**Kick-off: foldable GPS camera quadcopter**

Hobby pilots and travellers want a camera drone that goes in a day bag, holds its position and brings itself home. We plan 30,000 a year. It will sell at about 220 US dollars, so factory cost must stay under 85.

**Flight**
- Hover for 30 minutes on one charge, to an empty battery.
- Full thrust at least twice the weight.
- Flying mass no more than 650 g. It carries only its own camera.
- Use from -10 to 40 °C.

**Picture**
- The pilot tilts the view from level to straight down in flight.
- The horizon stays level in banks of 35 degrees, and the view holds while the craft leans 25 degrees forward.
- Rotor vibration must not show in the video.

**Carrying and handling**
- Folded with its propellers on, it fits a bag pocket of 220 x 140 mm in plan and 100 mm high.
- It folds and unfolds by hand, without tools, and stays open in flight.
- The battery changes by hand in the field.
- It must survive a hard, drifting landing on one leg without breaking: 15 N, of which 13 N acts upward and 7.5 N sideways.

**What it must work with**
- Our 2.4 GHz handset, and a phone on 5 GHz Wi-Fi.
- A microSD card, 15 x 11 x 1 mm, changed without opening the craft.
- Our USB charging lead: 3.5 x 1.35 mm barrel plug, 13.05 V, 0.8 A.

Propellers must be replaceable by the owner with a small screwdriver. Processes and suppliers are open.

The designer's answer:

Heights are counted from a level 2 mm above the floor. The nose points forward.

**What the flight and the landing ask**

1. *Thrust.* I design for 569 g, or 5.6 N, so each rotor hovers at 1.4 N. I size each for 3.4 N at full duty: 4 x 3.4 / 5.6 = 2.4 times the weight.
2. *Landing.* 13 N up at a front motor, 113 mm from its hinge, gives 13 x 0.113 = 1.5 N m. The sideways 7.5 N on a leg 45 mm long gives 0.34 N m at the leg's root.

**Half an hour in the air**

3. *Large, slow propellers.* They are 215 mm across. Ideal hover power goes as one over the diameter, so 150 mm propellers would need 1.4 times as much and bring 30 minutes down to about 21.
4. *Direct drive.* A 1806 outrunner of 1,050 rpm per volt turns each rotor. Hover needs about 0.02 N m at 4,700 rpm against 0.03 rated. Full duty on 11.6 V needs 0.05, which is the motor's peak, so it is for climbs only. A pack just off the charger would drive 6 A and about 0.055, so the speed controllers must limit the duty then. Two 2 x 5 x 2.5 bearings carry the shaft.
5. *Three pouch cells of 11.4 Wh.* Motors and boards take 68 W in hover, and 34.2 / 68 = 0.50 h. A second set of cells would add 3 x 61 = 183 g and reach 752 g, over the limit.
6. *Cells on edge, side by side.* They make a pack 28.6 mm wide in a hull 41.4 mm wide. Lying flat they would be 8 mm wider and fill the space beside the pack, where the antenna and rear arm leads run.

**Four arms along one narrow hull**

7. *Two levels.* Fixed arms would leave a frame about 285 mm wide. Folded, a front and a rear arm share the same flank. On one level their beams, 12.3 and 10.5 mm wide, would lie side by side and add over 20 mm, taking the folded craft from an estimated 125 mm to about 145. I put the rear motors 38.5 mm lower: their propellers end at 42 mm and pass under the front arms at 44 mm. The rear arms fold first, forward; the front ones fold aft. Each swings 120 degrees.
8. *Hinge.* A 17 mm knuckle turns on a 6 mm moulded post with 0.2 mm play. The landing's 1.5 N m, with 0.4 more if the ground pushes the foot outward, acts over the knuckle's 11.3 mm height and puts up to about 170 N on each end of the post, so both ends are held: one grows from a body shell, and a boss of the other shell enters its top.
9. *Detent.* Two ball plungers of 14 N drop into 45 degree cones, 5.75 mm from the axis: 2 x 14 x 5.75 = 161 N mm, or 0.16 N m without friction. A rotor's torque and drag ask 0.07. The cones are in a hardened steel ring, because a ball would groove plastic. Moulded faces are the stops.
10. *Arm.* One moulding holds knuckle, beam and motor seat. A carbon tube would need two end pieces and two joints, which the cost does not allow. The beam is a channel open below with 1.2 mm walls. Zigzag ribs resist twist, and a screwed cover closes it. The weakest section is the front arm's tongue, 7.3 mm wide and 11.3 mm high: 13 N x 103 mm gives about 18 MPa and the sideways force up to 9 more, against some 50 for PC-ABS.
11. *Folding blades.* Each turns on a 4.6 mm post tied at both ends, because it pulls with about 100 N at full speed (estimate). Two M2 screws release a whole propeller.

**A level horizon at this price**

12. *Two moving axes.* Cropping in software steadies a picture but cannot look straight down. Direct-drive gimbal motors avoid backlash but cost more. I take coreless gearmotors with moulded gears, 136 x 30 / 12 = 340:1, and a torsion spring on each axis that keeps the gears on one flank. The spring asks at most 2.8 mN m; the drive gives 10.
13. *Isolation.* Four silicone bells of 0.25 N/mm carry 24 g: √(1000 / 0.024) / 2π = 32 Hz, against 78 Hz from the rotors in hover.
14. *Ground clearance.* The axes lie 17 mm over the floor and the camera's corner sweeps about 16 mm, so it clears at every pitch while the roll is level.

**Signals, wires and power**

15. GPS and compass sit under the crown, facing the sky. The front motors' current runs through the flight board about 5 mm below the compass, so its error is to be tested. The 5 GHz antennas stand in the hollow front legs. The handset's 2.4 GHz antenna lies on the hull's floor in the nose, about 70 mm ahead of the GPS receiver, because close by it could drown the satellites' weak signal. A downward camera helps to hold position.
16. Each speed controller lies in its arm, so only three 1.3 mm power and signal wires cross a hinge, plus an antenna lead in front. They pass close to the axis with slack, and 1.2 mm slots on both sides pinch the three wires, so their plugs and solder joints take no pull. The antenna lead, 0.81 mm thick, runs loose through the slots.
17. Battery current passes through blade contacts. A rib and two wedges centre the pack before the contacts meet.

**Making 30,000 a year**

- Shells, arms, covers, legs, battery case and gimbal housings: injection moulded PC-ABS. The volume pays for the moulds, and bosses, stops and board seats then cost no extra pieces. Drafted walls and open channels keep slides few.
- Hubs and blades: moulded PA6-GF30, for stiffness under the blades' pull.
- Gears, spindles and latch: acetal; idlers: PA6. Lenses: clear PC. Dampers: moulded silicone.
- Detent rings: stamped 420 stainless, then hardened. Springs: wound wire. Circuit boards: FR4, etched and reflow soldered.
- Bought: motors, gearmotors, potentiometers, plungers, cells, camera, GPS, video and flow modules, antennas, connectors and screws.

**Assembly and service**

1. Build each arm complete with motor, controller, lamp, cover and plungers; add the legs in front.
2. Build camera, yoke and roll housing, and hang them from a plate that also carries their board.
3. Glue the handset's antenna into the hull's nose, set the front arms on the hull and close the upper shell.
4. From below, fit the video module, downward camera, gimbal unit and rear arms, then the belly.
5. Screw the flight board on the deck, plug it in and close the canopy.
6. Fit the propellers and slide in the battery.

The canopy comes off with two screws. Changing an arm means opening the body, which I accept for a hinge without loose pins.

**Check against the brief**

The model that follows still lacks the arm catches and larger cells asked for here; both must be in before release.

- *30 minutes' hover:* not met yet, and to be tested. The sum just closes, with no reserve for wind, cold or ageing, and only on a full charge. The arm catches add weight, so the cells must grow, and the battery case and hull with them, within the 650 - 569 = 81 g left.
- *Twice the weight:* 2.4 by calculation as modelled, but only 4 x 3.4 / 6.4 = 2.1 if catches and cells use up the 650 g; to be tested at the final weight. Both figures hold on 11.6 V; thrust on a part-empty pack is still to be worked out, and the motor chosen for it.
- *650 g:* met as modelled, 569 g; to be weighed again with the arm catches and larger cells.
- *-10 to 40 °C:* to be tested, above all the cells in the cold.
- *View:* the ranges are met: pitch runs from 30 degrees up, against 25 asked, to 90 down, and roll 45 to each side, against 35. How steadily the drive holds them is to be tested. On the ground the yoke clears the floor only to about 25 degrees of roll, and the camera at its worst pitch only to about 6 (estimate), so the gimbal's control must level the roll before take-off and landing.
- *Vibration:* to be tested.
- *Bag pocket:* the frame folds to about 195 x 97 x 87 mm. With the blades laid alongside I estimate 205 x 125 mm in plan; to be tested with the catches and the larger hull.
- *Folding by hand, staying open:* met by calculation while new. The detent holds 0.16 N m against 0.07 in flight, and lets go at about 0.25, or 2 N by hand at the motor; wear is to be tested.
- *Hard landing:* not met yet, and to be tested. The sideways force can put 7.5 x 0.113 = 0.85 N m on the hinge, and the detent lets go at about 0.25, so the arm may fold and swing a running propeller into the body. Each arm needs a catch, freed by hand, that holds it open against this force; whether the post bears that is to be worked out. If the ground pushes the foot outward along the arm, that adds 7.5 x 0.055 = 0.41 N m to the hinge's 1.5. A pod may twist by about 4 degrees (estimate).
- *Battery by hand:* met; two keys are pinched.
- *Handset and Wi-Fi:* the Wi-Fi module and its antennas are fitted; the handset's radio is planned on the flight board, and its antenna is fitted in the nose. Range is to be tested, above all with the tail toward the pilot, when the cells stand in the way, and with a flank toward the pilot, because the strip lies across the nose and radiates least off its ends.
- *Position hold and return:* to be tested.
- *Card and charging lead:* the card is met: its slot, 11.2 x 1.1 mm, opens through the belly. The lead's plug has its opening, and the cells need all of its 13.05 V: 3 x 4.35 = 13.05. A diode in the path would keep about 0.3 V, or 0.1 V a cell, so a transistor blocks backward current instead and takes 0.02 V. A full charge is to be tested.
- *Owner changes propellers:* met; two M2 cross-recess screws hold each.
- *85 dollars:* not costed; parts, moulds and assembly must be priced before release. Moulded arms and hinges and the geared gimbal serve it.
- *Other weak spots:* blade tips pass the hood by only about 4 mm (estimate), the rear propellers come within 40 mm of the ground, and the camera clears the floor by less than 1 mm once its dampers sag. It needs a flat place to take off. How far the blades bend and the camera dips in a landing must be worked out; if either touches, the front motors must move outward or the legs and tail feet grow.

design.py (build123d, millimetres) builds the pieces and their assembly, and ends with product, the parts list, where each made piece names the folder of its shop programs. Its other words: bodies: what moves as one, the first standing still; joins: how the copies of a body hold; joints: a tree, each at 0 in the pose drawn; stops: copies that meet at the end of a range; couples: gears, screws, belts and cables; followers: pushed along until they touch; springs: their two ends; cables: drawn only; order: each copy with the way it comes from, and how far; show: about six seconds of the product at work; limbs: a latch, tab or flap that bends as part of its piece; yearly: how many are made in a year; spec: the ratings, loads, sizes and flows of such a product; drives: what moves each axis; tools: tool points with their payload; balances: it walks, flies, swims or balances. Part 1 of 4:

FILE: design.py
"""Folding GPS camera quadcopter. The nose points to -y; left and right are as seen from the nose."""

import math
from functools import cache

from build123d import *


# ---- mouldings and screws
WALL, DRAFT = 1.2, 0.7
PILOT, CLEAR, COUNTERBORE = 1.35, 1.9, 3.5  # for 1.7 mm thread-forming screws
BOSS, TUBE, GRIP = 3.6, 5.6, 6.2  # a boss that is screwed into, the tube round a counterbore, a pilot's depth
FINE_PILOT, FINE_CLEAR, FINE_BORE = 1.1, 1.6, 3.0  # for the gimbal's 1.4 mm screws
M2_PILOT, M2_CLEAR, M2_BORE = 1.6, 2.2, 4.7  # the counterbore is DIN 974's for a pan head
COVE, RIB_COVE = WALL / 2, WALL / 3  # the radius of the inside corners between walls, and at the roots of ribs and bosses

# ---- axes
STAND = 2  # legs and feet reach so far below the level that all heights are counted from, so that the camera clears the floor at every pitch
FRONT_PIVOT, FRONT_MOTOR, FRONT_ANGLE = (27.5, -54.5), (122, -117), -32
REAR_PIVOT, REAR_MOTOR, REAR_ANGLE = (27.7, 47), (131, 117), 32
FOLD = 120
GIMBAL = (0, -97.5, 15)  # where roll and pitch cross
ROLL, PITCH = 45, (-30, 90)
PROP_ANGLE = {"front right": -114, "front left": -70, "rear right": -68.5, "rear left": -112}
STOW_ANGLE, STOW_BLADE = {"front": 4, "rear": 0}, 105  # a folded arm's propeller against the body; the outer rear blade, swung back
BLADE_LAG = {"front right": -1, "front left": 4, "rear right": -2, "rear left": 3}

# ---- body: levels and lengths
HALF = 20.7
BELLY_Z, BELLY_SEAM, FLOOR_Z, LUG_CREST, LUG_TOP = 7.3, 15, 24.5, 29.5, 32
NOSE_SEAM, SHOULDER_Z, SEAM, SHOULDER_TOP, DECK = 39, 42.4, 54, 66, 67.5
NOSE_Y, STEP_Y, SHOULDER_END, CHEEK_Y, TAIL_Y, KEEL_END, GRIP_END = -112.5, -73.6, -28, -12, 60, 70, 82
CHEEK_X, CHEEK_CREST, WAIST, LOW_LUG_Z, LOW_LUG_TOP = 22.7, 31.5, 17.1, 5.4, 12.4
BAY_HALF, BAY_FRONT, BAY_BACK, BAY_TOP = 14.4, -102.5, -54.5, 47
# The crown, level by level: z, half width, nose y, tail y, corner radius, bow of the nose
CROWN = [(37, 20.9, NOSE_Y - 0.2, GRIP_END + 0.2, 7, 2), (44, 20.8, NOSE_Y + 0.1, GRIP_END, 7, 2), (51, 20.7, -111.6, 81.8, 7.5, 2), (57, 20.6, -108.8, 81.5, 8, 2.2),
         (62, 20.4, -103.8, 81.1, 9, 2.4), (67, 20.1, -96, 80.4, 10, 2.6), (71, 19.6, -87, 79, 11, 2.8), (75, 18.8, -76.5, 75, 11.5, 2.8), (78.5, 17.5, -65, 65, 11.5, 2.6),
         (81.5, 15.3, -52, 48, 10.5, 2.2), (83.5, 12, -40, 28, 8.5, 1.7), (84.7, 8, -29.5, 9, 5.5, 1.1), (85.3, 4, -21, -6, 2.8, 0.5)]
NOSE_TAPER, TAIL_TAPER, TAIL_CORNER = (2.3, 28), (4, 22), 7  # in plan: by how much, over what length
ARCH = [(-120, 35), (-88, 35, 30), (-70.5, 27, 12), (-66, BELLY_SEAM - 1)]  # the hood's lower edge, y and z
CANOPY_SEAM = [(-87, 78), (-69, DECK)]
SHOULDER = [(15, -72.6), (38.3, -72, 5.5), (38.3, -46.5, 7), (26.4, -41, 2), (25.8, SHOULDER_END, 4.3), (15, SHOULDER_END)]
SHOULDER_EDGE = 4
HIGH_LUG = [(19.5, 27.6), (37.5, 38.4, 4), (37.5, 59.6, 3), (19.5, 59.6)]
LOW_LUG = [(13, 33), (20.5, 28.2, 1.5), (37.5, 38.4, 4), (37.5, 57.5, 4), (19.8, 69, 1.5), (18.5, 61, 1.5), (13, 61)]
LUG_ROOTS = [[(20.6, 28.4), (22.5, 29.5), (22.5, 33), (20.6, 33)], [(19, 57), (20.6, 57), (20.6, 68.3), (19, 68.3)]]  # where the low lug rises to the seam
CHEEK = [(16.5, CHEEK_Y - 0.5), (CHEEK_X, CHEEK_Y + 3), (CHEEK_X, 31), (19.5, 31), (19.5, CHEEK_Y + 5), (16.5, CHEEK_Y + 5)]
# The belly, level by level: z, half width at the waist, at the cheeks and at the tail, tail y
KEEL = [(BELLY_SEAM, WAIST, 22.4, 20.3, KEEL_END - 0.2), (12.4, 16.4, 21.2, 19.4, KEEL_END - 0.35), (9.6, 15, 18.2, 17, KEEL_END - 0.9), (BELLY_Z, 12.8, 14.2, 13.6, KEEL_END - 1.4)]
BELLY_FRONT = [(-80, 0), (-52.7, 0), (-52.7, BELLY_Z), (-60, 9.4, 6), (ARCH[-1][0] - 0.3, BELLY_SEAM), (-80, BELLY_SEAM + 2)]  # the ramp behind the gimbal
RAILS = [(21.4, DECK, 72, -69), (20.1, 71.5, 76, -64)]  # along the canopy: x, from z, to z, front y
SIDE_VENTS = [(y, z) for y in (3, 10.5, 18) for z in (20, 25.5)]
BELLY_VENTS = [(x, y) for x in (-5.7, -2.7, 2.7, 5.7) for y in (-36, -28.6, -21.3, -14)] + [(-5.7, -43), (5.7, -43)]
GRILLE_X, GRILLE_Y, GRILLE_HOLES = (-3.9, 0, 3.9), (10, 45), 7
SCOOP_Y, SCOOP_Z, FOOT = (-52.3, -45.5), 2, (9.6, 62)
PANEL = [(-25.4, 31), (-25, 25, 1), (-19, 21.5, 1), (CHEEK_Y + 2, 21.5), (CHEEK_Y + 2, 31)]  # raised on each flank, ahead of the cheek
CHEVRON, GILL_Y, SCORE = [(7, -3.5), (3.6, 2.2)], (-51.4, -48.4), 0.25  # shallow grooves in the belly, and their depth
CARD_Y, CROWN_KEY_Y, CROWN_KEY_WIDTH = -24, -40.5, 8
# A key's stem ends 0.2 over an Omron B3FS-1050P, which is 7.3 high, trips after 0.25 and is the key's stop
SWITCH_H, STEM_GAP, STEM_D, KEY_TIP, KEY_SLOT, KEY_STROKE = 7.3, 0.2, 2.4, 2.5, 0.8, 0.5
CROWN_KEY_ROOT, PACK_KEY_ROOT = 12, 10  # from the stem to where the tongue bends
HOOD_SCREWS = [(17.4, -85), (-17.4, -85)]
FLANK_SCREWS = [(17.3, 45), (-17.3, 45)]  # from the deck, under the canopy
BELLY_SCREWS = [(s * x, y) for s in (1, -1) for x, y in ((14, -50.4), (17.4, 5))] + [(0, 64.5)]
CANOPY_SCREWS, CANOPY_SEAT = [(0, -1), (0, 33)], 73.6  # from above, so that the canopy comes off alone
STOP_BRACE = [(35.3, 58.4), (35.3, 58.9), (20.4, 68.6), (19.9, 66.9), (30.2, 60.2), (30.2, 58.4)]  # ties the rear arm's stop to the tail

# ---- boards
BOARD, STEM_H = 1.0, SWITCH_H + STEM_GAP  # a key's stem ends this high over its board
FLIGHT_Z, FLIGHT_HALF, FLIGHT_Y = 70, 15, (-51, 58)
FLIGHT_SCREWS = [(s * 12, y) for s in (1, -1) for y in (-45.5, 54.5)]  # the rear pair stands beside the battery plug
GIMBAL_BOARD_Z, GIMBAL_BOARD_HALF, GIMBAL_BOARD_Y = 55, 12, (-100.5, -65.5)
GIMBAL_BOARD_SCREWS = [(0, -97.3), (0, -75.3)]
PACK_BOARD_Z, PACK_BOARD_HALF, PACK_BOARD_Y = 60.8, 12, (8, 79.7)
PACK_BOARD_SCREWS = [(s * 9, 73.5) for s in (1, -1)]
ESC_LENGTH, ESC_HEIGHT = 35, 13.2
LAMP_LENGTH, LAMP_WIDTH, LAMP_BOARD = 13, 4.8, 0.8
GPS_Y, GPS_Z, GPS_SCREW_Y = -20, 76.4, 12.6
HANDSET_Y, HANDSET_Z, HANDSET_PLUG = -106.3, ARCH[0][1] + WALL + 0.1, (9.4, -48.6)  # the 2.4 GHz antenna lies on the hull's floor, ahead of the gimbal bay
VIDEO_Y, VIDEO_Z, FLOW_Z, FLOW_TOP = -26, 12.2, 8.6, 12.8  # video module and downward camera hang under the hull
VIDEO_SCREWS, ANTENNA_PLUG = [(-9.2, VIDEO_Y - 15), (9.2, VIDEO_Y + 15)], (11.6, VIDEO_Y + 11)
# Where the leads meet the boards, in each board's own x and y
ESC_PAD_X, ESC_PAD_PITCH, ESC_PHASE_X, ESC_ROW, ESC_LAMP_PADS = -13.6, 2.7, 7.4, 3.9, [(13, 2), (13, 0.2)]
LAMP_PADS = [(-5, 0.9), (-5, -0.9)]
ARM_PLUG_X, ARM_PLUG_Y, ARM_PLUG_PINS = 7.6, {"front": -29.8, "rear": 33}, (3, 1, -3)  # Molex Pico-Lock, four poles at 2 mm
FLIGHT_PLUGS, GPS_PLUG = {"gimbal": 4.6, "video": -4.6}, (6.5, 7.4)
GPS_LOOP_X, GPS_LOOP_Y = 14.5, (-1, 28)  # the GPS lead's slack, so that it is plugged with the canopy off
GIMBAL_PLUG_X, GIMBAL_FEED, GYRO_PLUG = 4.5, (-7.8, -85), (7.8, -85)
CELL_PADS = [(9.3, 66.4), (6.9, 69.6), (-6.9, 69.6), (-9.3, 66.4)]  # minus, the two taps, plus
JACK_Y, JACK_Z, GAUGE_X, GAUGE_Y = 75, 57.9, (-6.6, -2.2, 2.2, 6.6), 78.1  # socket of the 3.5 x 1.35 charging plug; the four lamps of the gauge
BLADE_PITCH_X, CONTACT_Z = 3.5, 73.2  # the battery's contacts

# ---- arms: u runs out along the arm, v square to it
KNUCKLE_R, KNUCKLE_H, POST_D, POST_PLAY, ROOT_U = 8.5, 11.3, 6, 0.2, 17.8
POD_R, SEAT_DEPTH, BOLT_R, BOLT_ANGLE = 11.5, 2, 7, -8  # four M2 on a 14 mm circle
# Each hinge has two greased ball plungers, each pressing with 14 N on a 45 degree cone. They hold 0.16 N m without friction, against 0.07 from a rotor's torque and drag,
# and let go at about 0.25 N m, which is 2 N at the motor
BALL_D, BALL_R, BALL_SEAT, BALL_HOLE, RING_D, RING_T, RING_GAP = 2.5, 5.75, 2.4, 1.45, 17, 0.8, 0.2
PLUNGER_D, PLUNGER_LENGTH, PLUNGER_PROUD, PLUNGER_GRIP, PRESS = 3.5, 9, 0.1, 2, 0.03
OVERRUN = 2  # the ring's seats lie so many degrees past the stops, so the balls press the arm onto them
BALL_ANGLES = [s * (180 - FOLD / 2 - OVERRUN) for s in (1, -1)]
DETENT_ANGLES, PIN_ANGLES, PIN_HOLE = [180 + k * (FOLD + 2 * OVERRUN) for k in (-1, 0, 1)], (18, -18), 2.2
TONGUE_WALL, GRIP_GAP = {"front": 1.8, "rear": 2}, 1.2  # the walls between knuckle and beam; the slots that pinch the wires on both sides of a hinge
COVER_SEAT, COVER_START, COVER_SHORT = 3, KNUCKLE_R + 0.2, 9.4


def polar(radius, angle, centre=(0, 0)):
    return centre[0] + radius * math.cos(math.radians(angle)), centre[1] + radius * math.sin(math.radians(angle))


def reach(pivot, motor, angle):
    """Where the motor lies, along and across its arm."""
    p = (Vector(*motor) - Vector(*pivot)).rotate(Axis.Z, -angle)
    return p.X, p.Y


ARM = {
    "front": dict(pivot=FRONT_PIVOT, angle=FRONT_ANGLE, fold=FOLD, pod=reach(FRONT_PIVOT, FRONT_MOTOR, FRONT_ANGLE), bottom=44, knuckle=47, top=(60.5, 59.7), pod_top=54.5, ramp=(94.5, 101),
                  faces=(-6.3, 1), screws=(43, 84), middle=0, slope=0.21, spokes=(-48, 3), wire_angle=-22.5, comb=(16.3, -2.65), grip=((22.6, -45.2), -25, 2.6)),
    "rear": dict(pivot=REAR_PIVOT, angle=REAR_ANGLE, fold=-FOLD, pod=reach(REAR_PIVOT, REAR_MOTOR, REAR_ANGLE), bottom=7.3, knuckle=12.8, top=(28.6, 27.5), pod_top=16, ramp=(104, 112.6),
                 faces=(-4.5, 6), screws=(44, 97), middle=0.4, slope=0, spokes=(-31, 45), wire_angle=6, comb=(12, 0.7), grip=((23.3, 36), 0, 3.2)),
}
BEAM = {
    "front": [(0, -6.3), (99, -6.3, 7), (107, -12), (110, 0), (110, 6), (29.5, 6, 1.5), (27, 2, 1.5), (ROOT_U, 1), (0, 1)],
    "rear": [(0, -4.5), (ROOT_U + 1, -4.5), (124.4, -6.8), (124.4, 4), (116, 11), (110, 6, 7), (0, 6)],
}
# Zigzag ribs from wall to wall, at both ends of the speed controller, keep the channel from twisting
BRACES = {
    "front": [[(21, 0.6), (28, -5.7), (34.5, 5.4), (40.5, -5.7)], [(81, 5.4), (87.2, -5.7), (98, 5.4)]],
    "rear": [[(21, 5.4), (30, -4.1), (39, 5.4)], [(83, 5.4), (92, -5.5), (102, 5.4)]],
}
BRACE_T, BRACE_WAY, BRACE_RAMP = 0.9, 4.4, 6.5  # a rib at its crest; the wires' way between crests and cover, and the run over which it opens toward the tongue
LEG_ANGLE, LEG_PLATE, LEG_SEAT, LEG_WALL = -22, 1.2, 0.6, 1.25
LEG_TOP = [(4, -7, 1), (8.8, -7, 1), (12, 0, 11), (8.8, 7, 1), (4, 7, 1)]
LEG_TIP = [(4.5, -4.7, 1), (9, -4.7, 1), (10.6, 0, 11), (9, 4.7, 1), (4.5, 4.7, 1)]
LEG_BLEND, LEG_FLUTE, LEG_RIB_H, LEG_BEVEL = 0.9, 31, 4.2, (0.7, 1.6)
LEG_RIBS = [[(8.2, 3.75), (4.2, 6.55), polar(BOLT_R, BOLT_ANGLE + 90), polar(BOLT_R, BOLT_ANGLE + 180)], [(3.9, -8.4), polar(BOLT_R, BOLT_ANGLE + 270), polar(BOLT_R, BOLT_ANGLE + 180)]]
LENS_Z, LENS_R, LENS_ARC, LENS_FLUTES, BEZEL = (46.5, 51.2), 13.7, 44, 12, 0.7
LAMP_U, LAMP_V = 3.3, -0.8
REAR_LENS_Z, REAR_LENS_FLUTES, CAP_Z, CAP_D, CAP_SCREW_R, CAP_SEAT = 2.9, 36, 1.5, 14.8, 4.4, 3.6

# ---- motor and propeller, above the pod's top
BELL_D, BELL_SIDE, BELL_TOP, SLOTS, POLES = 23, 10.6, 14, 12, 14
DISC_TOP, CARRIER_Z, CARRIER_TOP, STRAP_Z, STRAP_TOP = 16.4, 18.4, 19.8, 24.3, 26
PIVOT_R, PIVOT_D, HUB_SCREW_R, EYE_D, EYE_H = 8.7, 4.6, 5.2, 9, 4.3
SOCKET_DEPTH, SOCKET_Z = 0.9, 17.9  # each post stands in a socket of the carrier, on a pad that reaches down so far
BLADE_SWING = (115, 111)  # back and forward, until a blade meets the hub
# The blade's middle surface, from its pivot: span, height of the chord line, pitch angle. At rest it hangs in its pivot's play, and its tip still clears the hood
TWIST = [(0, 1.9, 1), (13, 1.7, 14), (26, 1.4, 18.5), (39, 1.1, 17.5), (52, 0.9, 15.3), (65, 0.7, 13), (78, 0.6, 11), (91, 0.5, 9.3), (104, 0.4, 8)]
# Its sections, in three runs from root to tip: span, trailing edge, leading edge, greatest thickness
AIRFOIL = [[(1.5, -3.5, 3.6, 3.7), (6, -3.5, 4.1, 3.6), (10.5, -4.4, 5.7, 3.2), (15, -8.3, 7.2, 2.7), (19.5, -12.7, 8.1, 2.3), (24, -16.7, 8.4, 2)],
           [(24, -16.7, 8.4, 2), (40, -14, 8.6, 1.7), (56, -11.1, 8.8, 1.45), (72, -8.1, 9, 1.25), (88, -5.1, 9, 1.1)],
           [(88, -5.1, 9, 1.1), (92, -4.7, 5.6, 1.05), (96, -5.1, 1.5, 1), (99, -5.6, -2.8, 0.9)]]
TAIL_WALL, EDGE_RUN = 0.85, 0.9  # the tail keeps the least wall that fills; nose and tail close in an oval over this run

# ---- gimbal, about the crossing of its axes
MODULE, PINION, IDLER, ROLL_IDLER, WHEEL, FACE, BACKLASH = 0.4, 12, 14, 24, 30, 2, 0.03
IDLER_Y, ROLL_IDLER_Z = (MODULE * (WHEEL + teeth) / 2 for teeth in (IDLER, ROLL_IDLER))
PITCH_MOTOR_Y, ROLL_MOTOR_Z = (MODULE * (WHEEL + 2 * teeth + PINION) / 2 for teeth in (IDLER, ROLL_IDLER))
PITCH_GEAR_X, ROLL_GEAR_Y, MOTOR_NOSE, MOTOR_D, MOTOR_LENGTH, MOTOR_FLATS = 12.5, 29.3, 0.9, 6, 19, 4
WHEEL_GATE, GATE_POCKET = 2.7, 0.5  # the roll wheel's gate, from its axis; the depth that sinks its scar below the face
AXLE_D, AXLE_SHORT, AXLE_LONG = 2, 0.9, 1.6  # an idler's stubs: the short one runs in a blind seat in the wall, the long one through a rib
BARREL_R, CAMERA_HALF, CAMERA_FACE, SNOUT = 8.75, 10.2, -14.5, (8.7, 7.6)
YOKE_IN, YOKE_OUT, YOKE_BAR, YOKE_BACK, YOKE_BAR_Z, YOKE_SEAT, YOKE_EDGE = 11, 20.2, 9.3, 21.5, 6.3, 4.2, 0.8
YOKE_SCREWS = [(s * x, y) for s in (1, -1) for x, y in ((17.7, -4.8), (14, 19))]
YOKE_DOWELS, YOKE_WIRES = [(7.5, 19.4), (-17.6, 8.5)], (5, 12.4, 14.4, 17.7)  # the leads leave by a slot on each side, which passes a five-pole JST SH plug, 6 x 2.8
CRADLE_X = (-3.5, 8.6)  # the inner faces of the two ribs that cradle the pitch motor
DRUM_R, DRUM_Y, NECK_HALF, MOTOR_POD_R, WING_Z, WING_HALF, WING_Y = 10.5, (22.1, 32.7), 6.6, 4.2, (22.9, 24.3), 13.4, (-3.1, 32.7)
NECK_SCREWS, NECK_SEAT, SPIGOT = [(26, -7.6), (5.2, 20.5)], 1.8, 0.7
DAMPERS = [(s * 9.8, y) for s in (1, -1) for y in (0.5, 27)]
DAMPER_R, DAMPER_WALL, DAMPER_FOOT, DAMPER_NECK, DAMPER_TAIL = 3.5, 0.5, 5.2, 3.4, 7.2
SENSOR_FLAT, SENSOR_TAIL, SENSOR_T, ROLL_SENSOR_Y = 5, 6, 2.2, 23.7
JOURNAL, WHEEL_JOURNAL, JOURNAL_PLAY, FLOAT, SQUARE, GIMBAL_WALL = 5.8, 8.5, 0.1, 0.1, 6, 1.1
D_SHAFT, D_FLAT, WHEEL_SEAT, SEAT_FLAT, TAIL_D = 4, 1.65, 3.4, 1.2, 2.3
LEAD_BORE, LEAD_SLIT, STOP_R, STOP_D, STOP_Y, STOP_MARGIN = 3.4, 1.2, 4.2, 1.4, 3.5, 3  # in and on the pitch wheel
# A torsion spring on each axis keeps the whole train on one flank: 0.72 N mm a radian, 1.1 to 2.8 N mm over the ranges
COIL_WIRE, COIL_R, COIL_TURNS, COIL_PITCH, COIL_LEG, HOOK_R, COIL_PRELOAD = 0.3, 2.45, 7, 0.33, 6, 0.6, 130
PLATE_HALF, PLATE_Y, PLATE_SCREWS = 13.9, (-102, -56.7), [(s * 10.6, -59.3) for s in (1, -1)]  # carries the dampers and the gimbal board
WINDOW_HALF, LEDGE_HALF, LEDGE = 12.6, 6, 1.4  # in the bay's ceiling; the ledge that takes the plate's front edge

# ---- battery, 135 mm long and 43 mm over its keys
PACK_HALF, PACK_FRONT, PACK_Z, PACK_SEAM, PACK_TOP, PACK_WALL = 14.3, -53, FLOOR_Z + WALL, 46, 65.9, 1.1
GRIP_Y, CELL, CELL_Y = TAIL_Y + 0.1, (8, 113, 32), -49.8  # the cells have 2 mm to swell into
CLIP_H, CLIP_X, CLIP_TIP_X, CLIP_ROOT, CLIP_KEY, KEY_X, BARB, MOUTH_X = 7, (15.5, 16.8), 16.25, 73.5, (62.3, 67.9), 21.6, 1.2, 17.4
PACK_KEY_Y, PACK_KEY_WIDTH, PAD, PAD_CORNER = 71.8, 5, (24, 28, 3), 2  # the pads are squeezed by 30 to 33%
SADDLE_Y, WELD_RIDGE = (-41, -11), (0.5, 0.35)  # where the lid dips to press a pad on the cells; width and height of the ridge that melts
# Over its last 8 mm a pointed rib runs into a slot in the deck, and two wedges under the deck: the socket meets the blades within 0.1
GUIDE_Y, GUIDE_HALF, GUIDE_NOSE, GUIDE_PLAY, WEDGE_X = 49, 0.8, 3, 0.1, 9


# ---------------------------------------------------------------- features
def outline(points, inset=0.0, z=0.0):
    """A closed wire through corners (x, y) or (x, y, radius), moved in by inset."""
    ps = [Vector(p[0], p[1], z) for p in points]
    turn = math.copysign(1, sum(a.X * b.Y - a.Y * b.X for a, b in zip(ps, ps[1:] + ps[:1])))
    corners = []
    for k, p in enumerate(ps):
        a, b = (p - ps[k - 1]).normalized(), (ps[(k + 1) % len(ps)] - p).normalized()
        inward = Vector(-a.Y - b.Y, a.X + b.X) * (turn / (1 + a.dot(b)))
        tip = p + inward * inset
        if len(points[k]) < 3:
            corners.append([tip])
            continue
        convex = math.copysign(1, a.cross(b).Z) * turn
        radius, half = max(points[k][2] - convex * inset, 0.2), math.acos(a.dot(b)) / 2
        crest = tip + inward.normalized() * (convex * radius * (1 / math.cos(half) - 1))
        corners.append([tip - a * (radius * math.tan(half)), crest, tip + b * (radius * math.tan(half))])
    edges = []
    for here, there in zip(corners, corners[1:] + corners[:1]):
        edges += [Edge.make_three_point_arc(*here)] if len(here) == 3 else []
        edges.append(Edge.make_line(here[-1], there[0]))
    return Wire(edges)


def lean(height, draft=DRAFT):
    return abs(height) * math.tan(math.radians(draft))


def prism(points, z0, z1, inset=0.0, draft=DRAFT, plane=Plane.XY):
    """The outline, true at z0, extruded to z1 and narrowing by the draft."""
    if not draft:
        return Solid.extrude(plane * Face(outline(points, inset, z0)), plane.z_dir * (z1 - z0))
    return Solid.make_loft([plane * outline(points, inset, z0), plane * outline(points, inset + lean(z1 - z0, draft), z1)], ruled=True)


def along_x(points, x0=-60, x1=60, inset=0.0, draft=0):
    """An outline in y and z, extruded along x."""
    return prism(points, x0, x1, inset, draft, Plane.YZ)


def along_y(points, y0=-60, y1=60, inset=0.0, draft=0):
    """An outline in x and z, extruded along y."""
    return prism(points, -y0, -y1, inset, draft, Plane.XZ)


def span(x0, x1, y0, y1, radius=None):
    return [(x, y, radius) if radius else (x, y) for x, y in ((x0, y0), (x1, y0), (x1, y1), (x0, y1))]


def rect(x, y, width, length, radius=None):
    return span(x - width / 2, x + width / 2, y - length / 2, y + length / 2, radius)


def block(x0, x1, y0, y1, z0, z1):
    return prism(span(x0, x1, y0, y1), z0, z1, draft=0)


def rod(start, end, d, draft=0):
    """A round of diameter d at its start, narrowing by the draft."""
    way = Vector(end) - Vector(start)
    base = Plane(start, z_dir=way)
    return Solid.make_cone(d / 2, d / 2 - lean(way.length, draft), way.length, base) if draft else Solid.make_cylinder(d / 2, way.length, base)


def peg(at, z0, z1, d, draft=0):
    return rod((*at, z0), (*at, z1), d, draft)


def boss(at, tip, root, d=BOSS):
    """A peg that has its size at the tip and grows toward its root."""
    return peg(at, tip, root, d, -DRAFT)


def turned(profile):
    """A profile in radius and z, revolved about z."""
    return Solid.revolve(Plane.XZ * Face(outline(profile)), 360, Axis.Z)


def both(*solids):
    """The solids on the right, and their mirror images on the left."""
    return [*solids, *(s.mirror(Plane.YZ) for s in solids)]


def cut(*solids):
    add(list(solids), mode=Mode.SUBTRACT)


def keep(solid):
    add(solid, mode=Mode.INTERSECT)


def rounded(solid, radius, top=True):
    """The solid with the edges round its top or bottom face rounded."""
    return solid.fillet(radius, solid.faces().sort_by(Axis.Z)[-1 if top else 0].edges())


def creases(solid, way):
    """The edges at which a solid's faces meet in a sharp outside (1) or inside (-1) corner."""
    normals = {}
    for face in solid.faces():
        for edge in face.edges():
            normals.setdefault(edge, []).append(face.normal_at(edge @ 0.5))
    return [edge for edge, pair in normals.items() if len(pair) == 2 and way * pair[0].cross(pair[1]).dot(edge % 0.5) > 0.5]


def add_rooted(*features):
    """Adds ribs or bosses, each with a radius at its root."""
    add(list(features))
    fillet(edges(Select.NEW), RIB_COVE)


def ribbed(hub, ribs):
    """A boss and its ribs in one, with a radius where they meet."""
    star = hub.fuse(*ribs)
    return star.fillet(COVE, [edge for edge in creases(star, -1) if abs((edge % 0.5).Z) > 0.9])


def coved(room, where):
    """A room with the corners rounded whose middles lie where it says, so that the walls round it meet in a radius."""
    return room.fillet(COVE, [edge for edge in creases(room, 1) if where(edge @ 0.5)])


def pilot(at, mouth, floor):
    """A deep, drafted hole for a thread-forming screw."""
    return peg(at, mouth, floor, PILOT + 0.05, 0.55)


def screw_way(at, outside, seat, through):
    """Counterbore from outside up to the head's seat, and the clearance hole beyond."""
    return [boss(at, seat, outside, COUNTERBORE), peg(at, seat - math.copysign(0.1, through - seat), through, CLEAR)]


def mirrored(piece, about=Plane.XZ):
    with BuildPart() as p:
        add(piece.mirror(about))
    return p.part


# ---------------------------------------------------------------- hinges
def hinge_point(end, u, v, folded=False):
    """A point of the right arm in the body's plan, with the arm open or folded."""
    arm = ARM[end]
    p = Vector(u, v).rotate(Axis.Z, arm["angle"] + arm["fold"] * folded)
    return arm["pivot"][0] + p.X, arm["pivot"][1] + p.Y


def swept(end):
    """The plan that an arm's tongue sweeps; its two straight sides are the stops."""
    open_face, shut_face = ARM[end]["faces"][:: 1 if end == "front" else -1]
    return [hinge_point(end, 0, open_face), hinge_point(end, 26, open_face), polar(45, ARM[end]["angle"] + ARM[end]["fold"] / 2, ARM[end]["pivot"]),
            hinge_point(end, 26, shut_face, True), hinge_point(end, 0, shut_face, True)]


def ring_angle(end):
    """Where the detent ring's pins lie: opposite the middle of the balls' track."""
    return ARM[end]["angle"] + ARM[end]["fold"] / 2


def ring_z(end):
    return ARM[end]["knuckle"] - RING_GAP - RING_T


def pivot_seat(end):
    return ARM[end]["knuckle"] + 6


def pivot_post(end, floor):
    """The hollow post that an arm turns on, with the ribs that carry the detent ring."""
    at, low = ARM[end]["pivot"], ARM[end]["knuckle"]
    ribs = [Pos(*at) * Rot(0, 0, ring_angle(end) + a) * prism(span(2, 7.4, -0.5, 0.5), ring_z(end), floor, draft=-DRAFT) for a in (80, 180, 280)]
    return ribbed(peg(at, floor, low + KNUCKLE_H, POST_D + lean(low - floor) * 2, DRAFT), ribs)


def ring_pins(end, floor):
    """The two pins that the detent ring is pressed on, and the rib that ties them to the post."""
    ring, seat = Pos(*ARM[end]["pivot"]) * Rot(0, 0, ring_angle(end)), ring_z(end)
    tee = [(2, -0.5), (4.9, -0.5), (4.9, -1.8), (6, -1.8), (6, 1.8), (4.9, 1.8), (4.9, 0.5), (2, 0.5)]
    return [ring * prism(tee, seat, floor, draft=-DRAFT), *(ring * boss(polar(BALL_R, a), seat + RING_T - 0.05, floor, PIN_HOLE + 0.04) for a in PIN_ANGLES)]


def wire_grip(end, roof):
    """Two ribs over a knuckle that pinch the arm's wires, so that their plug and solder joints take no pull."""
    at, heading, width = ARM[end]["grip"]
    tip = ARM[end]["knuckle"] + KNUCKLE_H + 0.7
    return [Pos(*at) * Rot(0, 0, heading) * prism(rect(0, s * (GRIP_GAP + width) / 2, 1.3, width), tip, roof, draft=-0.55) for s in (1, -1)]


def post_holes(end, outside):
    at, seat = ARM[end]["pivot"], pivot_seat(end)
    return [*screw_way(at, outside, seat, seat + 2), boss(at, seat + WALL, seat + 7, BOSS + 0.1)]


def pivot_boss(end, roof):
    """The boss that enters the post from above, with the ribs that the knuckle bears on."""
    arm = ARM[end]
    ribs = [Pos(*arm["pivot"]) * Rot(0, 0, ring_angle(end) + a) * prism(span(1, 7.6, -0.7, 0.7), arm["knuckle"] + KNUCKLE_H + 0.05, roof, draft=-DRAFT) for a in (120, 240)]
    return ribbed(boss(arm["pivot"], pivot_seat(end) + WALL, roof), ribs)


# ---------------------------------------------------------------- body
def crown_plan(half, nose, tail, corner, bow):
    """A level of the body in plan: the five corners of the nose, then the four of the tail."""
    size = half / HALF
    front, back = half - NOSE_TAPER[0] * size, half - TAIL_TAPER[0] * size
    fore, aft = nose + bow + NOSE_TAPER[1] * size**1.3, tail - TAIL_TAPER[1] * size**1.3
    side = [(front, nose + bow, corner * 0.85), (half, fore, 90 * size), (half, aft, 20 * size), (back, tail, TAIL_CORNER * size)]
    left = [(-x, y, r) for x, y, r in side[::-1]]
    return left[2:] + [(0, nose - 0.4 * bow, 0.08 * half * half / bow)] + side + left[:2]


@cache
def crown(wall=0.0):
    """The skin from the hood over the back to the battery's grip; with a wall, the room under it."""
    wires = []
    for k, (z, half, nose, tail, corner, bow) in enumerate(CROWN):
        below, above = CROWN[max(k - 1, 0)], CROWN[min(k + 1, len(CROWN) - 1)]
        step = [wall * math.tan(math.atan2(above[0] - below[0], abs(above[i] - below[i])) / 2) for i in (1, 2, 3)]
        wires.append(outline(crown_plan(half - step[0], nose + step[1], tail - step[2], corner - step[0], bow), z=z - wall))
    return Solid.make_loft(wires)


TOP_SEAM = [(-125, NOSE_SEAM), (STEP_Y - 1.5, NOSE_SEAM), (STEP_Y, SEAM)]
BAY = span(-BAY_HALF, BAY_HALF, BAY_FRONT, BAY_BACK, 3)


def flanks():
    """The hull's sides: widest at the seam beside the shoulders, and at the lugs further aft."""
    def section(y, crest):
        side = [(HALF - lean(crest - 10), 10), (HALF, crest), (HALF - lean(60 - crest), 60)]
        return Plane.XZ * outline(side + [(-x, z) for x, z in side[::-1]], z=-y)
    return Solid.make_loft([section(-120, SEAM), section(SHOULDER_END, SEAM), section(CHEEK_Y - 2, CHEEK_CREST), section(75, CHEEK_CREST)], ruled=True)


def hull_plan(half, tail, corner):
    return crown_plan(half, NOSE_Y + HALF - half, GRIP_END, *CROWN[0][4:])[:5] + [(half, tail, corner), (-half, tail, corner)]


def waist(inset=0.0):
    """What is taken off the right flank's lower edge, ahead of the cheek."""
    return along_y([(WAIST - 1 - inset, BELLY_SEAM - 5), (HALF + 0.2 - inset, CHEEK_CREST + 2.5), (25, CHEEK_CREST + 2.5), (25, BELLY_SEAM - 5)], -125, CHEEK_Y + 4)


def flank_panel():
    """Stands 0.5 off the right waist at its lower edge, and runs out at the top."""
    low, high = PANEL[2][1], PANEL[0][1]
    side = [(WAIST + 1.2, low), (WAIST + 1.8, low), (HALF - 0.45, high), (HALF - 1, high)]
    return along_x(PANEL, 0, 25) & along_y(side, -30, 0)


def shoulder(to, inset=0.0):
    """The right shoulder from the seam down or up; with an inset, the room in it."""
    way = math.copysign(1, to - SEAM)
    return rounded(prism(SHOULDER, SEAM - way * bool(inset), to - way * inset, inset), SHOULDER_EDGE - inset, top=way > 0)


def shoulder_blend():
    """The radius under the right shoulder, where the front arm's load enters the flank."""
    x, z = HALF - lean(SEAM - SHOULDER_Z) - 0.02, SHOULDER_Z + 0.02
    section = [(x - 0.5, z + 0.5), (x + 1, z + 0.5), (x + 1, z), (x, z, COVE), (x, z - 1), (x - 0.5, z - 1)]
    return along_y(section, SHOULDER[0][1] + SHOULDER_EDGE + 0.5, SHOULDER_END - SHOULDER_EDGE - 0.5)


def shoulder_slot(way):
    """The opening in the right shoulder that the front arm swings in, below (-1) or above (1) the seam."""
    sill = ARM["front"]["knuckle"] + KNUCKLE_H / 2 + way * (KNUCKLE_H / 2 + 0.2)
    return prism(swept("front"), sill, SEAM - 2 * way, inset=-0.02 * (way > 0), draft=-DRAFT)


@cache
def hull_room():
    """The hull's inside above its floor, round the gimbal bay."""
    with BuildPart() as p:
        add(prism(hull_plan(HALF - 0.1, TAIL_Y - 0.3, 2), SEAM + 2, FLOOR_Z + WALL, inset=WALL))
        keep(along_x([*ARCH, (80, ARCH[-1][1]), (80, 70), (ARCH[0][0], 70)], inset=WALL + 0.1))
        cut(*both(waist(WALL + 0.1)))
        add(both(shoulder(SHOULDER_Z, WALL)))
        cut(prism(BAY, BAY_TOP + WALL, FLOOR_Z - 1, inset=-1.05, draft=-DRAFT))
    floor = [edge for edge in creases(p.part, 1) if edge.bounding_box().max.Z < NOSE_SEAM + 1]
    return p.part.fillet(COVE, [edge for edge in floor if edge.bounding_box().min.Y > ARCH[2][0] or abs(edge.center().X) < BAY_HALF + 1.5 and edge.center().Y > BAY_FRONT - 1.5])


def hull_wells():
    """Pockets from below in the cheeks and lugs, which open into the battery bay for air and wires."""
    front = span(15.6, CHEEK_X - 1.5, CHEEK_Y + 5.5, 1.5)
    rear = [(15.6, 8.5), (CHEEK_X - 1.5, 8.5), (CHEEK_X - 1.5, 30.1), (36.2, 39.1, 2.8), (36.2, 58.3, 1.8), (21.2, 58.3), (21.2, 39.5), (15.6, 39.5)]
    return both(*(coved(prism(plan, 20, LUG_TOP - WALL, draft=2.2), lambda at: at.Z > 21) for plan in (front, rear)))


def battery_mouth(z0, z1):
    """The opening in the tail, wider where the latch passes."""
    low, step = PACK_HALF + 0.3, PACK_SEAM - CLIP_H / 2 - 1
    side = [(low, z0), (low + lean(step - z0), step), (MOUTH_X, step), (MOUTH_X + lean(z1 - step), z1)]
    return along_y(side + [(-x, z) for x, z in side[::-1]], TAIL_Y - 3, TAIL_Y + 3)


def side_vents():
    return [along_x(rect(y, z, 1.6, 3.6, 0.6), 20.4, CHEEK_X + 1, draft=-1) for y, z in SIDE_VENTS]


def bulkhead_notches():
    return both(along_y([(11, 14), (10.6, 20), (5.4, 20), (5, 14)], BAY_BACK - 1, BAY_BACK + 3))


@cache
def make_hull():
    """The middle of the body: battery bay, gimbal bay, lower shoulders and upper rear lugs."""
    side = [(TAIL_Y + lean(SEAM - LUG_CREST, -DRAFT), SEAM), (TAIL_Y, FLOOR_Z + WALL), (80, FLOOR_Z + WALL), (80, BELLY_SEAM), (ARCH[-1][0] - 0.3, BELLY_SEAM), *ARCH[2::-1], (-125, 35)]
    skirt = [(WALL - WAIST, -72), (WAIST - WALL, -72), (WAIST - WALL, CHEEK_Y + 0.9), (CHEEK_X - 1.45, CHEEK_Y + 3.9), (CHEEK_X - 1.45, 33), (19.2, 33), (19.2, KEEL_END - 1.4)]
    skirt += [(-x, y) for x, y in skirt[:1:-1]]
    bulkhead = prism(span(-WAIST, WAIST, BAY_BACK + 0.1, BAY_BACK + 1.5), FLOOR_Z + 0.5, BELLY_SEAM - 2)  # behind the gimbal
    under_floor = [coved(room, lambda at: at.Z > BELLY_SEAM) for room in (prism(skirt, BELLY_SEAM - 1, FLOOR_Z) - bulkhead).solids()]
    with BuildPart() as p:
        add(flanks())
        keep(prism(hull_plan(HALF + 0.4, KEEL_END + 0.6, 1.5), 56, 10))
        cut(*both(waist()))
        keep(along_x(TOP_SEAM + side))
        add(both(flank_panel(), shoulder(SHOULDER_Z), shoulder_blend(), prism(CHEEK, LUG_TOP, BELLY_SEAM), prism(HIGH_LUG, LUG_CREST, FLOOR_Z), prism(HIGH_LUG, LUG_CREST, LUG_TOP, draft=14)))
        cut(hull_room())
        add(prism(BAY, BAY_TOP + WALL, NOSE_SEAM - 1, inset=-1.05, draft=-DRAFT))  # the gimbal bay rises into the hood
        cut(*under_floor, rounded(prism(BAY, BAY_TOP, BELLY_SEAM - 1, inset=0.2, draft=-DRAFT), COVE / 2), *hull_wells())
        cut(*both(prism(span(17, 23, 32.5, 58.2), FLOOR_Z, BELLY_SEAM - 1, draft=-1), shoulder_slot(-1)), battery_mouth(FLOOR_Z + WALL, SEAM + 1))
        # The rear arm's stops, open and folded
        stops = prism(span(19.6, 35.6, 57.7, 59.2), LUG_TOP - 1, 13), prism([(21.1, 29.5), (24.6, 31.6), (24.6, 33.4), (21.1, 31.5)], LUG_TOP - 1, BELLY_SEAM)
        with BuildPart(mode=Mode.PRIVATE) as stop:
            add([*stops, prism(STOP_BRACE, FLOOR_Z + 0.7, BELLY_SEAM, draft=0.55)])
            cut(prism(swept("rear"), ARM["rear"]["knuckle"], FLOOR_Z, inset=-0.02, draft=0), block(15, 23.2, 50, 62, 10, BELLY_SEAM))
        add_rooted(*both(pivot_post("front", SHOULDER_Z + 0.6)))
        add(both(*stop.solids(), *ring_pins("front", SHOULDER_Z + 0.6), pivot_boss("rear", LUG_TOP - 0.6), *wire_grip("rear", LUG_TOP - 0.6)))
        add([boss(at, SEAM, FLOOR_Z + 0.6, 5.1) for at in FLANK_SCREWS] + [boss(at, BELLY_SEAM, FLOOR_Z + 0.6, 4) for at in BELLY_SCREWS])
        add(both(prism(span(PACK_HALF + 0.3, 19.9, 4.5, 5.5), LUG_TOP + 5, FLOOR_Z + 0.6, draft=-0.55), prism(span(PACK_HALF + 0.3, 18.7, -40.5, -39.5), LUG_TOP - 4, FLOOR_Z + 0.6, draft=-0.55)))  # guides of the battery
        add([peg(at, 30, NOSE_SEAM, 5.4) & along_x([*ARCH[:3], (ARCH[3][0], 45), (ARCH[0][0], 45)], inset=0.5) for at in HOOD_SCREWS] + [boss(at, BAY_TOP + 5.5, BAY_TOP + 0.6) for at in PLATE_SCREWS])
        add_rooted(*(boss(at, VIDEO_Z + BOARD, FLOOR_Z + 0.6) for at in VIDEO_SCREWS), boss((0, 0), FLOW_TOP, FLOOR_Z + 0.6, 9))  # for the video module and the downward camera
        cut(*both(*post_holes("front", SHOULDER_Z - 1), peg(REAR_PIVOT, 19, pivot_seat("rear") + WALL + GRIP, PILOT), *side_vents()), *bulkhead_notches())
        cut(*(hole for at in HOOD_SCREWS for hole in screw_way(at, 30, NOSE_SEAM - WALL, NOSE_SEAM + 1)))
        cut(*(hole for at in FLANK_SCREWS for hole in (peg(at, SEAM - GRIP - 1, FLOOR_Z - 0.1, 3.1, -0.55), peg(at, SEAM - GRIP, SEAM + 1, PILOT))))
        cut(*(pilot(at, BELLY_SEAM - 0.1, BELLY_SEAM + 8) for at in BELLY_SCREWS), *(peg(at, BAY_TOP - 1, BAY_TOP + 6, PILOT) for at in PLATE_SCREWS), ceiling_window())
        cut(*(pilot(at, VIDEO_Z, VIDEO_Z + BOARD + 5) for at in VIDEO_SCREWS), peg((0, 0), FLOW_TOP - 1, FLOOR_Z, 7.1, DRAFT))
        add(along_x([(BAY_FRONT - 0.3, PLATE_Z - 1.25), (LEDGE_Y, PLATE_Z - 1.25), (LEDGE_Y, PLATE_Z - 0.35), (LEDGE_Y - 0.6, PLATE_Z - 0.03), (BAY_FRONT - 0.3, PLATE_Z - 0.03)], -LEDGE_HALF, LEDGE_HALF))
    return p.part


PLATE_Z, LEDGE_Y = BAY_TOP - WALL, PLATE_Y[0] + LEDGE


def ceiling_window():
    """Lets the gimbal board and its leads through; the ceiling stays round the plate's edge and its two screws."""
    front, (x, y) = BAY_FRONT + 0.2, PLATE_SCREWS[0]
    side = [(LEDGE_HALF + 0.5, front), (LEDGE_HALF + 0.5, front + 1.1), (WINDOW_HALF, front + 1.1, 1), (WINDOW_HALF, y - 2.6, 1), (x - 2.6, y - 2.6, 1), (x - 2.6, BAY_BACK - 1.2, 1)]
    return prism(side + [(-p[0], *p[1:]) for p in side[::-1]], BAY_TOP - 0.1, BAY_TOP + 2, draft=0)


def under_canopy(drop=0.0):
    """All that lies under the canopy's rim and ahead of the tail, or under the deck."""
    (y0, z0), (y1, z1) = CANOPY_SEAM
    tail = TAIL_Y - 0.3 - drop
    return along_x([(-125, 30), (tail + lean(DECK - 30) - 0.2, 30), (tail - 0.2, z1 - drop), (y1 - 0.3 * drop, z1 - drop), (y0 - 0.3 * drop, z0 - drop), (-125, z0 - drop)])


@cache
def shell_room():
    room, start = crown(WALL + 0.1) & under_canopy(WALL), CANOPY_SEAM[1][0] + 0.5
    with BuildPart() as p:
        add(coved(room & block(-30, 30, -125, start, 30, 90), lambda at: at.Z > DECK and at.Y < start - 1))  # under the hood
        add(coved(room & block(-30, 30, start, 70, SEAM - 4, 90), lambda at: at.Z > SEAM and at.Y > start + 0.1))  # under the deck
        add(both(shoulder(SHOULDER_TOP, WALL + 0.1)))
    return p.part


def wall_boss(at, tip, root):
    """A boss that is joined fully to the flank."""
    x, y = at
    out, side = math.copysign(HALF - 0.8, x), x - math.copysign(1.65, x)
    return prism([(side, y - 1.65, 1.5), (out, y - 1.65), (out, y + 1.65), (side, y + 1.65, 1.5)], tip, root, draft=-0.55)


def shell_mouth():
    side = [(PACK_HALF + 0.5, SEAM - 1), (PACK_HALF + 0.3, DECK - WALL)]
    return along_y(side + [(-x, z) for x, z in side[::-1]], TAIL_Y - 3, TAIL_Y + 3)


def deck_holes():
    """For the plugs of the four arms, and for those of the gimbal, the video module and the handset's antenna."""
    return both(*(prism(rect(FLIGHT_HALF + 0.4, y, 5.4, 13, 1.5), DECK - 2, DECK + 1, draft=0) for y in ARM_PLUG_Y.values())) + [prism(rect(0, -59.5, 20, 11, 2), DECK - 2, DECK + 1, draft=0)]


def guide_slot():
    """Centres the battery's rib."""
    half = GUIDE_HALF + GUIDE_PLAY
    side = [(half, GUIDE_Y - 1, 0.5), (half, TAIL_Y - 2), (half + 0.7, TAIL_Y - 0.4), (half + 0.7, TAIL_Y + 1)]
    return prism(side + [(-p[0], *p[1:]) for p in side[::-1]], DECK - 2, DECK + 1, draft=0)


@cache
def make_upper_shell():
    """Hood, upper shoulders and the deck that carries the flight board."""
    with BuildPart(mode=Mode.PRIVATE) as bosses:
        add([wall_boss(at, NOSE_SEAM, 70) for at in HOOD_SCREWS] + [boss(at, SEAM, DECK - 0.6, 5.4) for at in FLANK_SCREWS])
        keep(crown(WALL / 2))
    with BuildPart() as p:
        add(crown())
        keep(under_canopy())
        keep(along_x([*TOP_SEAM, (70, SEAM), (70, 90), (-125, 90)]))
        add(both(shoulder(SHOULDER_TOP)))
        cut(shell_room(), shell_mouth(), *both(shoulder_slot(1)))
        add_rooted(*both(pivot_boss("front", SHOULDER_TOP - 0.6)), *(boss(at, FLIGHT_Z, DECK - 0.6) for at in FLIGHT_SCREWS), *(boss(at, CANOPY_SEAT, DECK - 0.6) for at in CANOPY_SCREWS))
        add([*bosses.solids(), *both(*wire_grip("front", SHOULDER_TOP - 0.6))])
        add(both(*(prism(span(17.45, 18.6, y, y + 12), DECK - 0.5, DECK + 1.2, draft=0) for y in (-56, -20, 14))))  # lips that locate the canopy
        cut(*(peg(at, NOSE_SEAM - 1, NOSE_SEAM + 9, PILOT) for at in HOOD_SCREWS), *(peg(at, DECK - 0.3, CANOPY_SEAT + 1, PILOT) for at in CANOPY_SCREWS))
        cut(*both(peg(FRONT_PIVOT, SEAM - 1, pivot_seat("front") + WALL + GRIP, PILOT)), *(peg(at, DECK - 2, FLIGHT_Z + 1, PILOT) for at in FLIGHT_SCREWS), *deck_holes(), guide_slot())
        cut(*(hole for at in FLANK_SCREWS for hole in (peg(at, SEAM + WALL, DECK + 0.1, 3.35, -0.55), peg(at, SEAM - 1, SEAM + 2, CLEAR))))
    return p.part


def key_slot(y, root, width, z0, z1):
    """The slot round a key: a springy tongue with a rounded tip, its stem at y and its root so far ahead."""
    half, start, tip, corner = width / 2, y - root, y + KEY_TIP, 1.2
    with BuildPart() as p:
        add(prism([(-half, start), (half, start), (half, tip, corner), (-half, tip, corner)], z0, z1, inset=-KEY_SLOT, draft=0) & block(-10, 10, start, tip + 2, z0, z1))
        cut(prism([(-half, start - 2), (half, start - 2), (half, tip, corner), (-half, tip, corner)], z0 - 1, z1 + 1, draft=0))
    return p.part


def contact_notch():
    return along_y([(-7.4, DECK - 1), (7.4, DECK - 1), (7, 76, 1), (-7, 76, 1)], TAIL_Y - 4, TAIL_Y + 2)


@cache
def canopy_room():
    with BuildPart() as p:
        add(crown(WALL))
        keep(along_x([(-100, 60), (TAIL_Y - 1.6, 60), (TAIL_Y - 2, 90), (-100, 90)]))
    return p.part

@cache
def make_canopy():
    """The cover over flight board and GPS receiver, with its side rails and the key in the crown."""
    (y0, z0), (y1, z1) = CANOPY_SEAM
    with BuildPart(mode=Mode.PRIVATE) as bosses:
        add([boss(at, CANOPY_SEAT, 90, TUBE) for at in CANOPY_SCREWS] + [boss((0, GPS_Y + s * GPS_SCREW_Y), GPS_Z + BOARD, 90) for s in (1, -1)] + [boss((0, CROWN_KEY_Y), FLIGHT_Z + BOARD + STEM_H, 90, STEM_D)])
        keep(crown(WALL / 2))
    with BuildPart() as p:
        add(crown())
        add([prism([(-x, TAIL_Y + 2), (-x, front + 4), (-x + 3, front), (x - 3, front), (x, front + 4), (x, TAIL_Y + 2)], low, high, draft=10) for x, low, high, front in RAILS])
        keep(along_x([(y0, z0), (y1, z1), (TAIL_Y - 0.5, z1), (TAIL_Y - 0.8, 90), (y0, 90)]))
        cut(canopy_room(), contact_notch())
        add(bosses.solids())
        cut(*(hole for at in CANOPY_SCREWS for hole in screw_way(at, 90, CANOPY_SEAT + WALL, CANOPY_SEAT - 1)), *(peg((0, GPS_Y + s * GPS_SCREW_Y), GPS_Z, GPS_Z + BOARD + 4.6, PILOT) for s in (1, -1)))
        cut(key_slot(CROWN_KEY_Y, CROWN_KEY_ROOT, CROWN_KEY_WIDTH, 79, 88))
    return p.part


def keel(wall=0.0):
    """The belly's skin, or the room in it."""
    wires = []
    for k, (z, waist_half, cheek, half, tail) in enumerate(KEEL):
        inset, rise = wall * (1.05, 0.95, 0.7, 0.45)[k], wall * (0.2, 0.4, 0.75, 1)[k]
        side = [(waist_half, -70), (waist_half, CHEEK_Y), (cheek, CHEEK_Y + 3.1), (cheek, 31), (half, 38), (half, tail - wall + inset)]
        wires.append(outline(side + [(-x, y) for x, y in side[::-1]], inset, z + rise))
    return Solid.make_loft(wires)


def scoop(inset=0.0):
    front, back = SCOOP_Y
    low, high = span(-4.4, 4.4, front + 0.4, back - 1.5), span(-6.5, 6.5, front - 0.2, back + 1.5)
    return Solid.make_loft([outline(low, inset, SCOOP_Z + inset), outline(high, inset, BELLY_Z + 1 + inset)], ruled=True)


def scoop_mouth():
    return along_y([(-3.6, SCOOP_Z + 1.3), (3.6, SCOOP_Z + 1.3), (4.5, BELLY_Z - 0.7), (-4.5, BELLY_Z - 0.7)], SCOOP_Y[0] + 2, SCOOP_Y[0] - 1, draft=-1)


def low_lug():
    return rounded(prism(LOW_LUG, LOW_LUG_TOP, LOW_LUG_Z), 1.6, top=False)


def low_lug_room(grow=0.0):
    plan = [(14.2, 33.7), (20.6, 29.7), (36.35, 39.1, 2.8), (36.35, 56.9, 2.8), (21.5, 66.4, 0.7), (21.5, 57.4), (19.3, 57.4), (19.3, 59.8), (14.2, 59.8)]
    return prism(plan, BELLY_SEAM + 1, LOW_LUG_Z + WALL - grow, -grow)


def drum_notch():
    return prism(span(-DRUM_R - 0.9, DRUM_R + 0.9, -75, GIMBAL[1] + DRUM_Y[1] + 2.6, 1), BELLY_Z, BELLY_SEAM + 1, draft=2.5)


def belly_openings():
    """Vents, grille, card slot and the downward camera's eye."""
    y0, y1 = GRILLE_Y
    holes = [rect(x, y, 1.4, 3.6, 0.5) for x, y in BELLY_VENTS] + [rect(0, 52, 5.6, 2, 0.8)]
    holes += [rect(x, y0 + (k + 0.5) * (y1 - y0) / GRILLE_HOLES, 1.2, 2.4) for x in GRILLE_X for k in range(GRILLE_HOLES)]
    return [*(prism(h, BELLY_Z - 1, BELLY_Z + 2.5, draft=0) for h in holes), peg((0, 0), BELLY_Z - 1, BELLY_Z + 2.5, 3.9), prism(span(12.8, 18, CARD_Y - 7, CARD_Y + 7, 0.8), BELLY_Z - 1, 13.4, draft=3)]


def gill(y):
    """A groove that runs from beside the scoop round the belly's right edge."""
    edge = [(x, z) for z, x, *_ in KEEL[:0:-1]]
    return along_y([(8, BELLY_Z + SCORE), *((x - 0.7 * SCORE, z + (SCORE if k == 0 else 0.5 * SCORE)) for k, (x, z) in enumerate(edge)), (20, edge[-1][1]), (20, 5), (8, 5)], y, y + 1.2)


def chevron():
    """A groove round the rear of the downward camera's eye."""
    line = CHEVRON + [(-x, y) for x, y in CHEVRON[::-1]]
    return prism(line + [(x * 0.9, y - 0.6) for x, y in line[::-1]], 5, BELLY_Z + SCORE, draft=0)


@cache
def belly_room():
    with BuildPart() as p:
        add(coved(keel(WALL) - along_x(BELLY_FRONT, inset=-WALL), lambda at: at.Z < BELLY_SEAM))
        cut(block(-9, 9, 3, 48.5, 0, BELLY_Z + WALL + 0.5))  # thicker under the grille
        add([coved(scoop(WALL), lambda at: at.Z < BELLY_Z), *both(rounded(low_lug_room(), COVE, top=False), prism(rect(*FOOT, 1.4, 5.6, 0.5), 1.5 - STAND, BELLY_Z + 2, draft=-3))])
    return p.part


@cache
def make_belly():
    """The vented underside, with the lower rear lugs, their pivot posts and the tail feet."""
    y0, y1 = GRILLE_Y
    with BuildPart(mode=Mode.PRIVATE) as tubes:
        add([peg(at, BELLY_SEAM, BELLY_Z, TUBE - 0.1, -DRAFT) for at in BELLY_SCREWS])
        keep(keel(WALL / 2))
        keep(block(-30, 30, -70, 75, 0, BELLY_SEAM))
    with BuildPart() as p:
        add(keel())
        cut(along_x(BELLY_FRONT), drum_notch())
        add([scoop(), *both(low_lug(), *(prism(plan, LOW_LUG_TOP - 0.5, BELLY_SEAM, draft=1) for plan in LUG_ROOTS), rounded(prism(rect(*FOOT, 3.5, 8, 1.2), -STAND, BELLY_Z + 0.6, draft=-4), 0.6, top=False))])
        cut(belly_room(), *both(prism(span(18, 26, 32.5, 58.2), LOW_LUG_TOP, BELLY_SEAM + 1, draft=-1)))
        add_rooted(*both(pivot_post("rear", LOW_LUG_Z + 0.6)))
        add([*tubes.solids(), *both(*ring_pins("rear", LOW_LUG_Z + 0.6))])
        cut(*(hole for at in BELLY_SCREWS for hole in screw_way(at, 5, BELLY_SEAM - WALL, BELLY_SEAM + 1)), *both(*post_holes("rear", LOW_LUG_Z - 1)))
        cut(*belly_openings(), scoop_mouth())
        # The grille's channels and the grooves beside it
        cut(*(block(x - 1.2, x + 1.2, y0, y1, 5, BELLY_Z + 0.6) for x in GRILLE_X), *both(prism(span(6.7, 8.3, 4, 47, 0.7), 5, BELLY_Z + 0.6, draft=0)))
        cut(*both(*(block(11, 12, y, y + 10, 5, BELLY_Z + SCORE) for y in (-42, -16)), *(gill(y) for y in GILL_Y)), chevron())
    return p.part


# ---------------------------------------------------------------- arms
def arm_side(end, wall=0.0):
    """An arm seen from its side, lofted across, its top rising from the leading face; with a wall, the room in it, open below."""
    arm = ARM[end]
    (high, low), (ramp, foot), roof = arm["top"], arm["ramp"], arm["knuckle"] + KNUCKLE_H - wall
    pod, run = arm["pod_top"] - (wall + SEAT_DEPTH) * bool(wall), (foot - ramp) / (low - arm["pod_top"])
    foot += (arm["pod_top"] - pod) * run - 1.5 * wall
    under = [(-10, 0), (140, 0)] if wall else [(-10, arm["knuckle"]), (ROOT_U - 0.1, arm["knuckle"]), (ROOT_U, arm["bottom"]), (140, arm["bottom"])]

    def section(v):
        rise = arm["slope"] * (v - arm["faces"][0])
        top = [(140, pod), (foot, pod, 2) if wall else (foot, pod), (ramp - 0.5 * wall - rise * run, low - wall + rise, 3), (ROOT_U + 0.1 + wall, high - wall + rise), (ROOT_U + wall, roof), (-10, roof)]
        return Plane.XZ * outline(top + under, z=-v)
    return Solid.make_loft([section(-15), section(17)], ruled=True)


def arm_body(end, wall=0.0):
    """Knuckle, beam and motor pod; with a wall, the room in them."""
    arm = ARM[end]
    low = arm["bottom"] - bool(wall)
    with BuildPart() as p:
        add([prism(BEAM[end], low, arm["top"][0] + 4, wall), peg(arm["pod"], low, arm["pod_top"] + 1, 2 * (POD_R - wall) + 0.1, DRAFT)])
        add(peg((0, 0), arm["knuckle"] - 1, arm["knuckle"] + KNUCKLE_H + 1, 2 * (KNUCKLE_R - 0.9 * wall), DRAFT))
        keep(arm_side(end, wall))
    return p.part


def bolts(centre=(0, 0)):
    """The motor's four screws; the first is the outermost."""
    return [polar(BOLT_R, BOLT_ANGLE + a, centre) for a in (0, 90, 180, 270)]


LENS_MIDDLE = sum(LENS_Z) / 2


def cap_screws():
    return [polar(CAP_SCREW_R, BOLT_ANGLE + a, ARM["rear"]["pod"]) for a in (45, 225)]


def cover_screws(end):
    return [(u, ARM[end]["middle"]) for u in ARM[end]["screws"]]


def esc_u(end):
    """The middle of the speed controller, which stands between the cover's screws."""
    return ARM[end]["screws"][0] + TUBE / 2 + 0.2 + ESC_LENGTH / 2


def esc_z(end):
    return ARM[end]["bottom"] + WALL + 0.1 + ESC_HEIGHT / 2


def esc_jaws(end, tip, root):
    """Pairs of ribs that hold the speed controller upright by its corners."""
    v, gap = ARM[end]["middle"], BOARD / 2 + 0.05
    return [prism(rect(esc_u(end) + a * (ESC_LENGTH / 2 - 0.9), v + b * (gap + 0.6 + lean(root - tip)), 1.6, 1.2), tip, root, draft=-DRAFT) for a in (1, -1) for b in (1, -1)]


def sector(centre, inner, outer, angle, z0, z1, draft=DRAFT):
    """A part of a ring, from -angle to angle."""
    with BuildPart() as p:
        add(peg(centre, z0, z1, 2 * outer, draft))
        keep(prism([centre, polar(2 * outer, -angle, centre), polar(2 * outer, angle, centre)], z0, z1, draft=draft))
        cut(peg(centre, z0 - math.copysign(0.1, z1 - z0), z1 + math.copysign(0.1, z1 - z0), 2 * inner, -draft))
    return p.part


@cache
def lens_window(grow=0.0):
    """The front lens's outline round the pod: a band with round ends."""
    low, high = LENS_Z[0] - grow, LENS_Z[1] + grow
    r, end = (high - low) / 2, LENS_ARC - math.degrees(math.asin((LENS_Z[1] - LENS_Z[0]) / 2 / POD_R))
    with BuildPart() as p:
        add(sector((0, 0), 8, 16, end, low, high, draft=0))
        add([Rot(0, 0, s * end) * along_x([(0, low), (s * r, low, r - 0.05), (s * r, high, r - 0.05), (0, high)], 8, 15.5) for s in (1, -1)])
    return p.part


def lens_gate(grow=0.0):
    """The notch in the pod's wall below the lens's middle, which the leg fills."""
    return sector((0, 0), 8, 16, LENS_ARC + 8 + grow, ARM["front"]["bottom"] - 1, LENS_MIDDLE + grow / 10, draft=3)
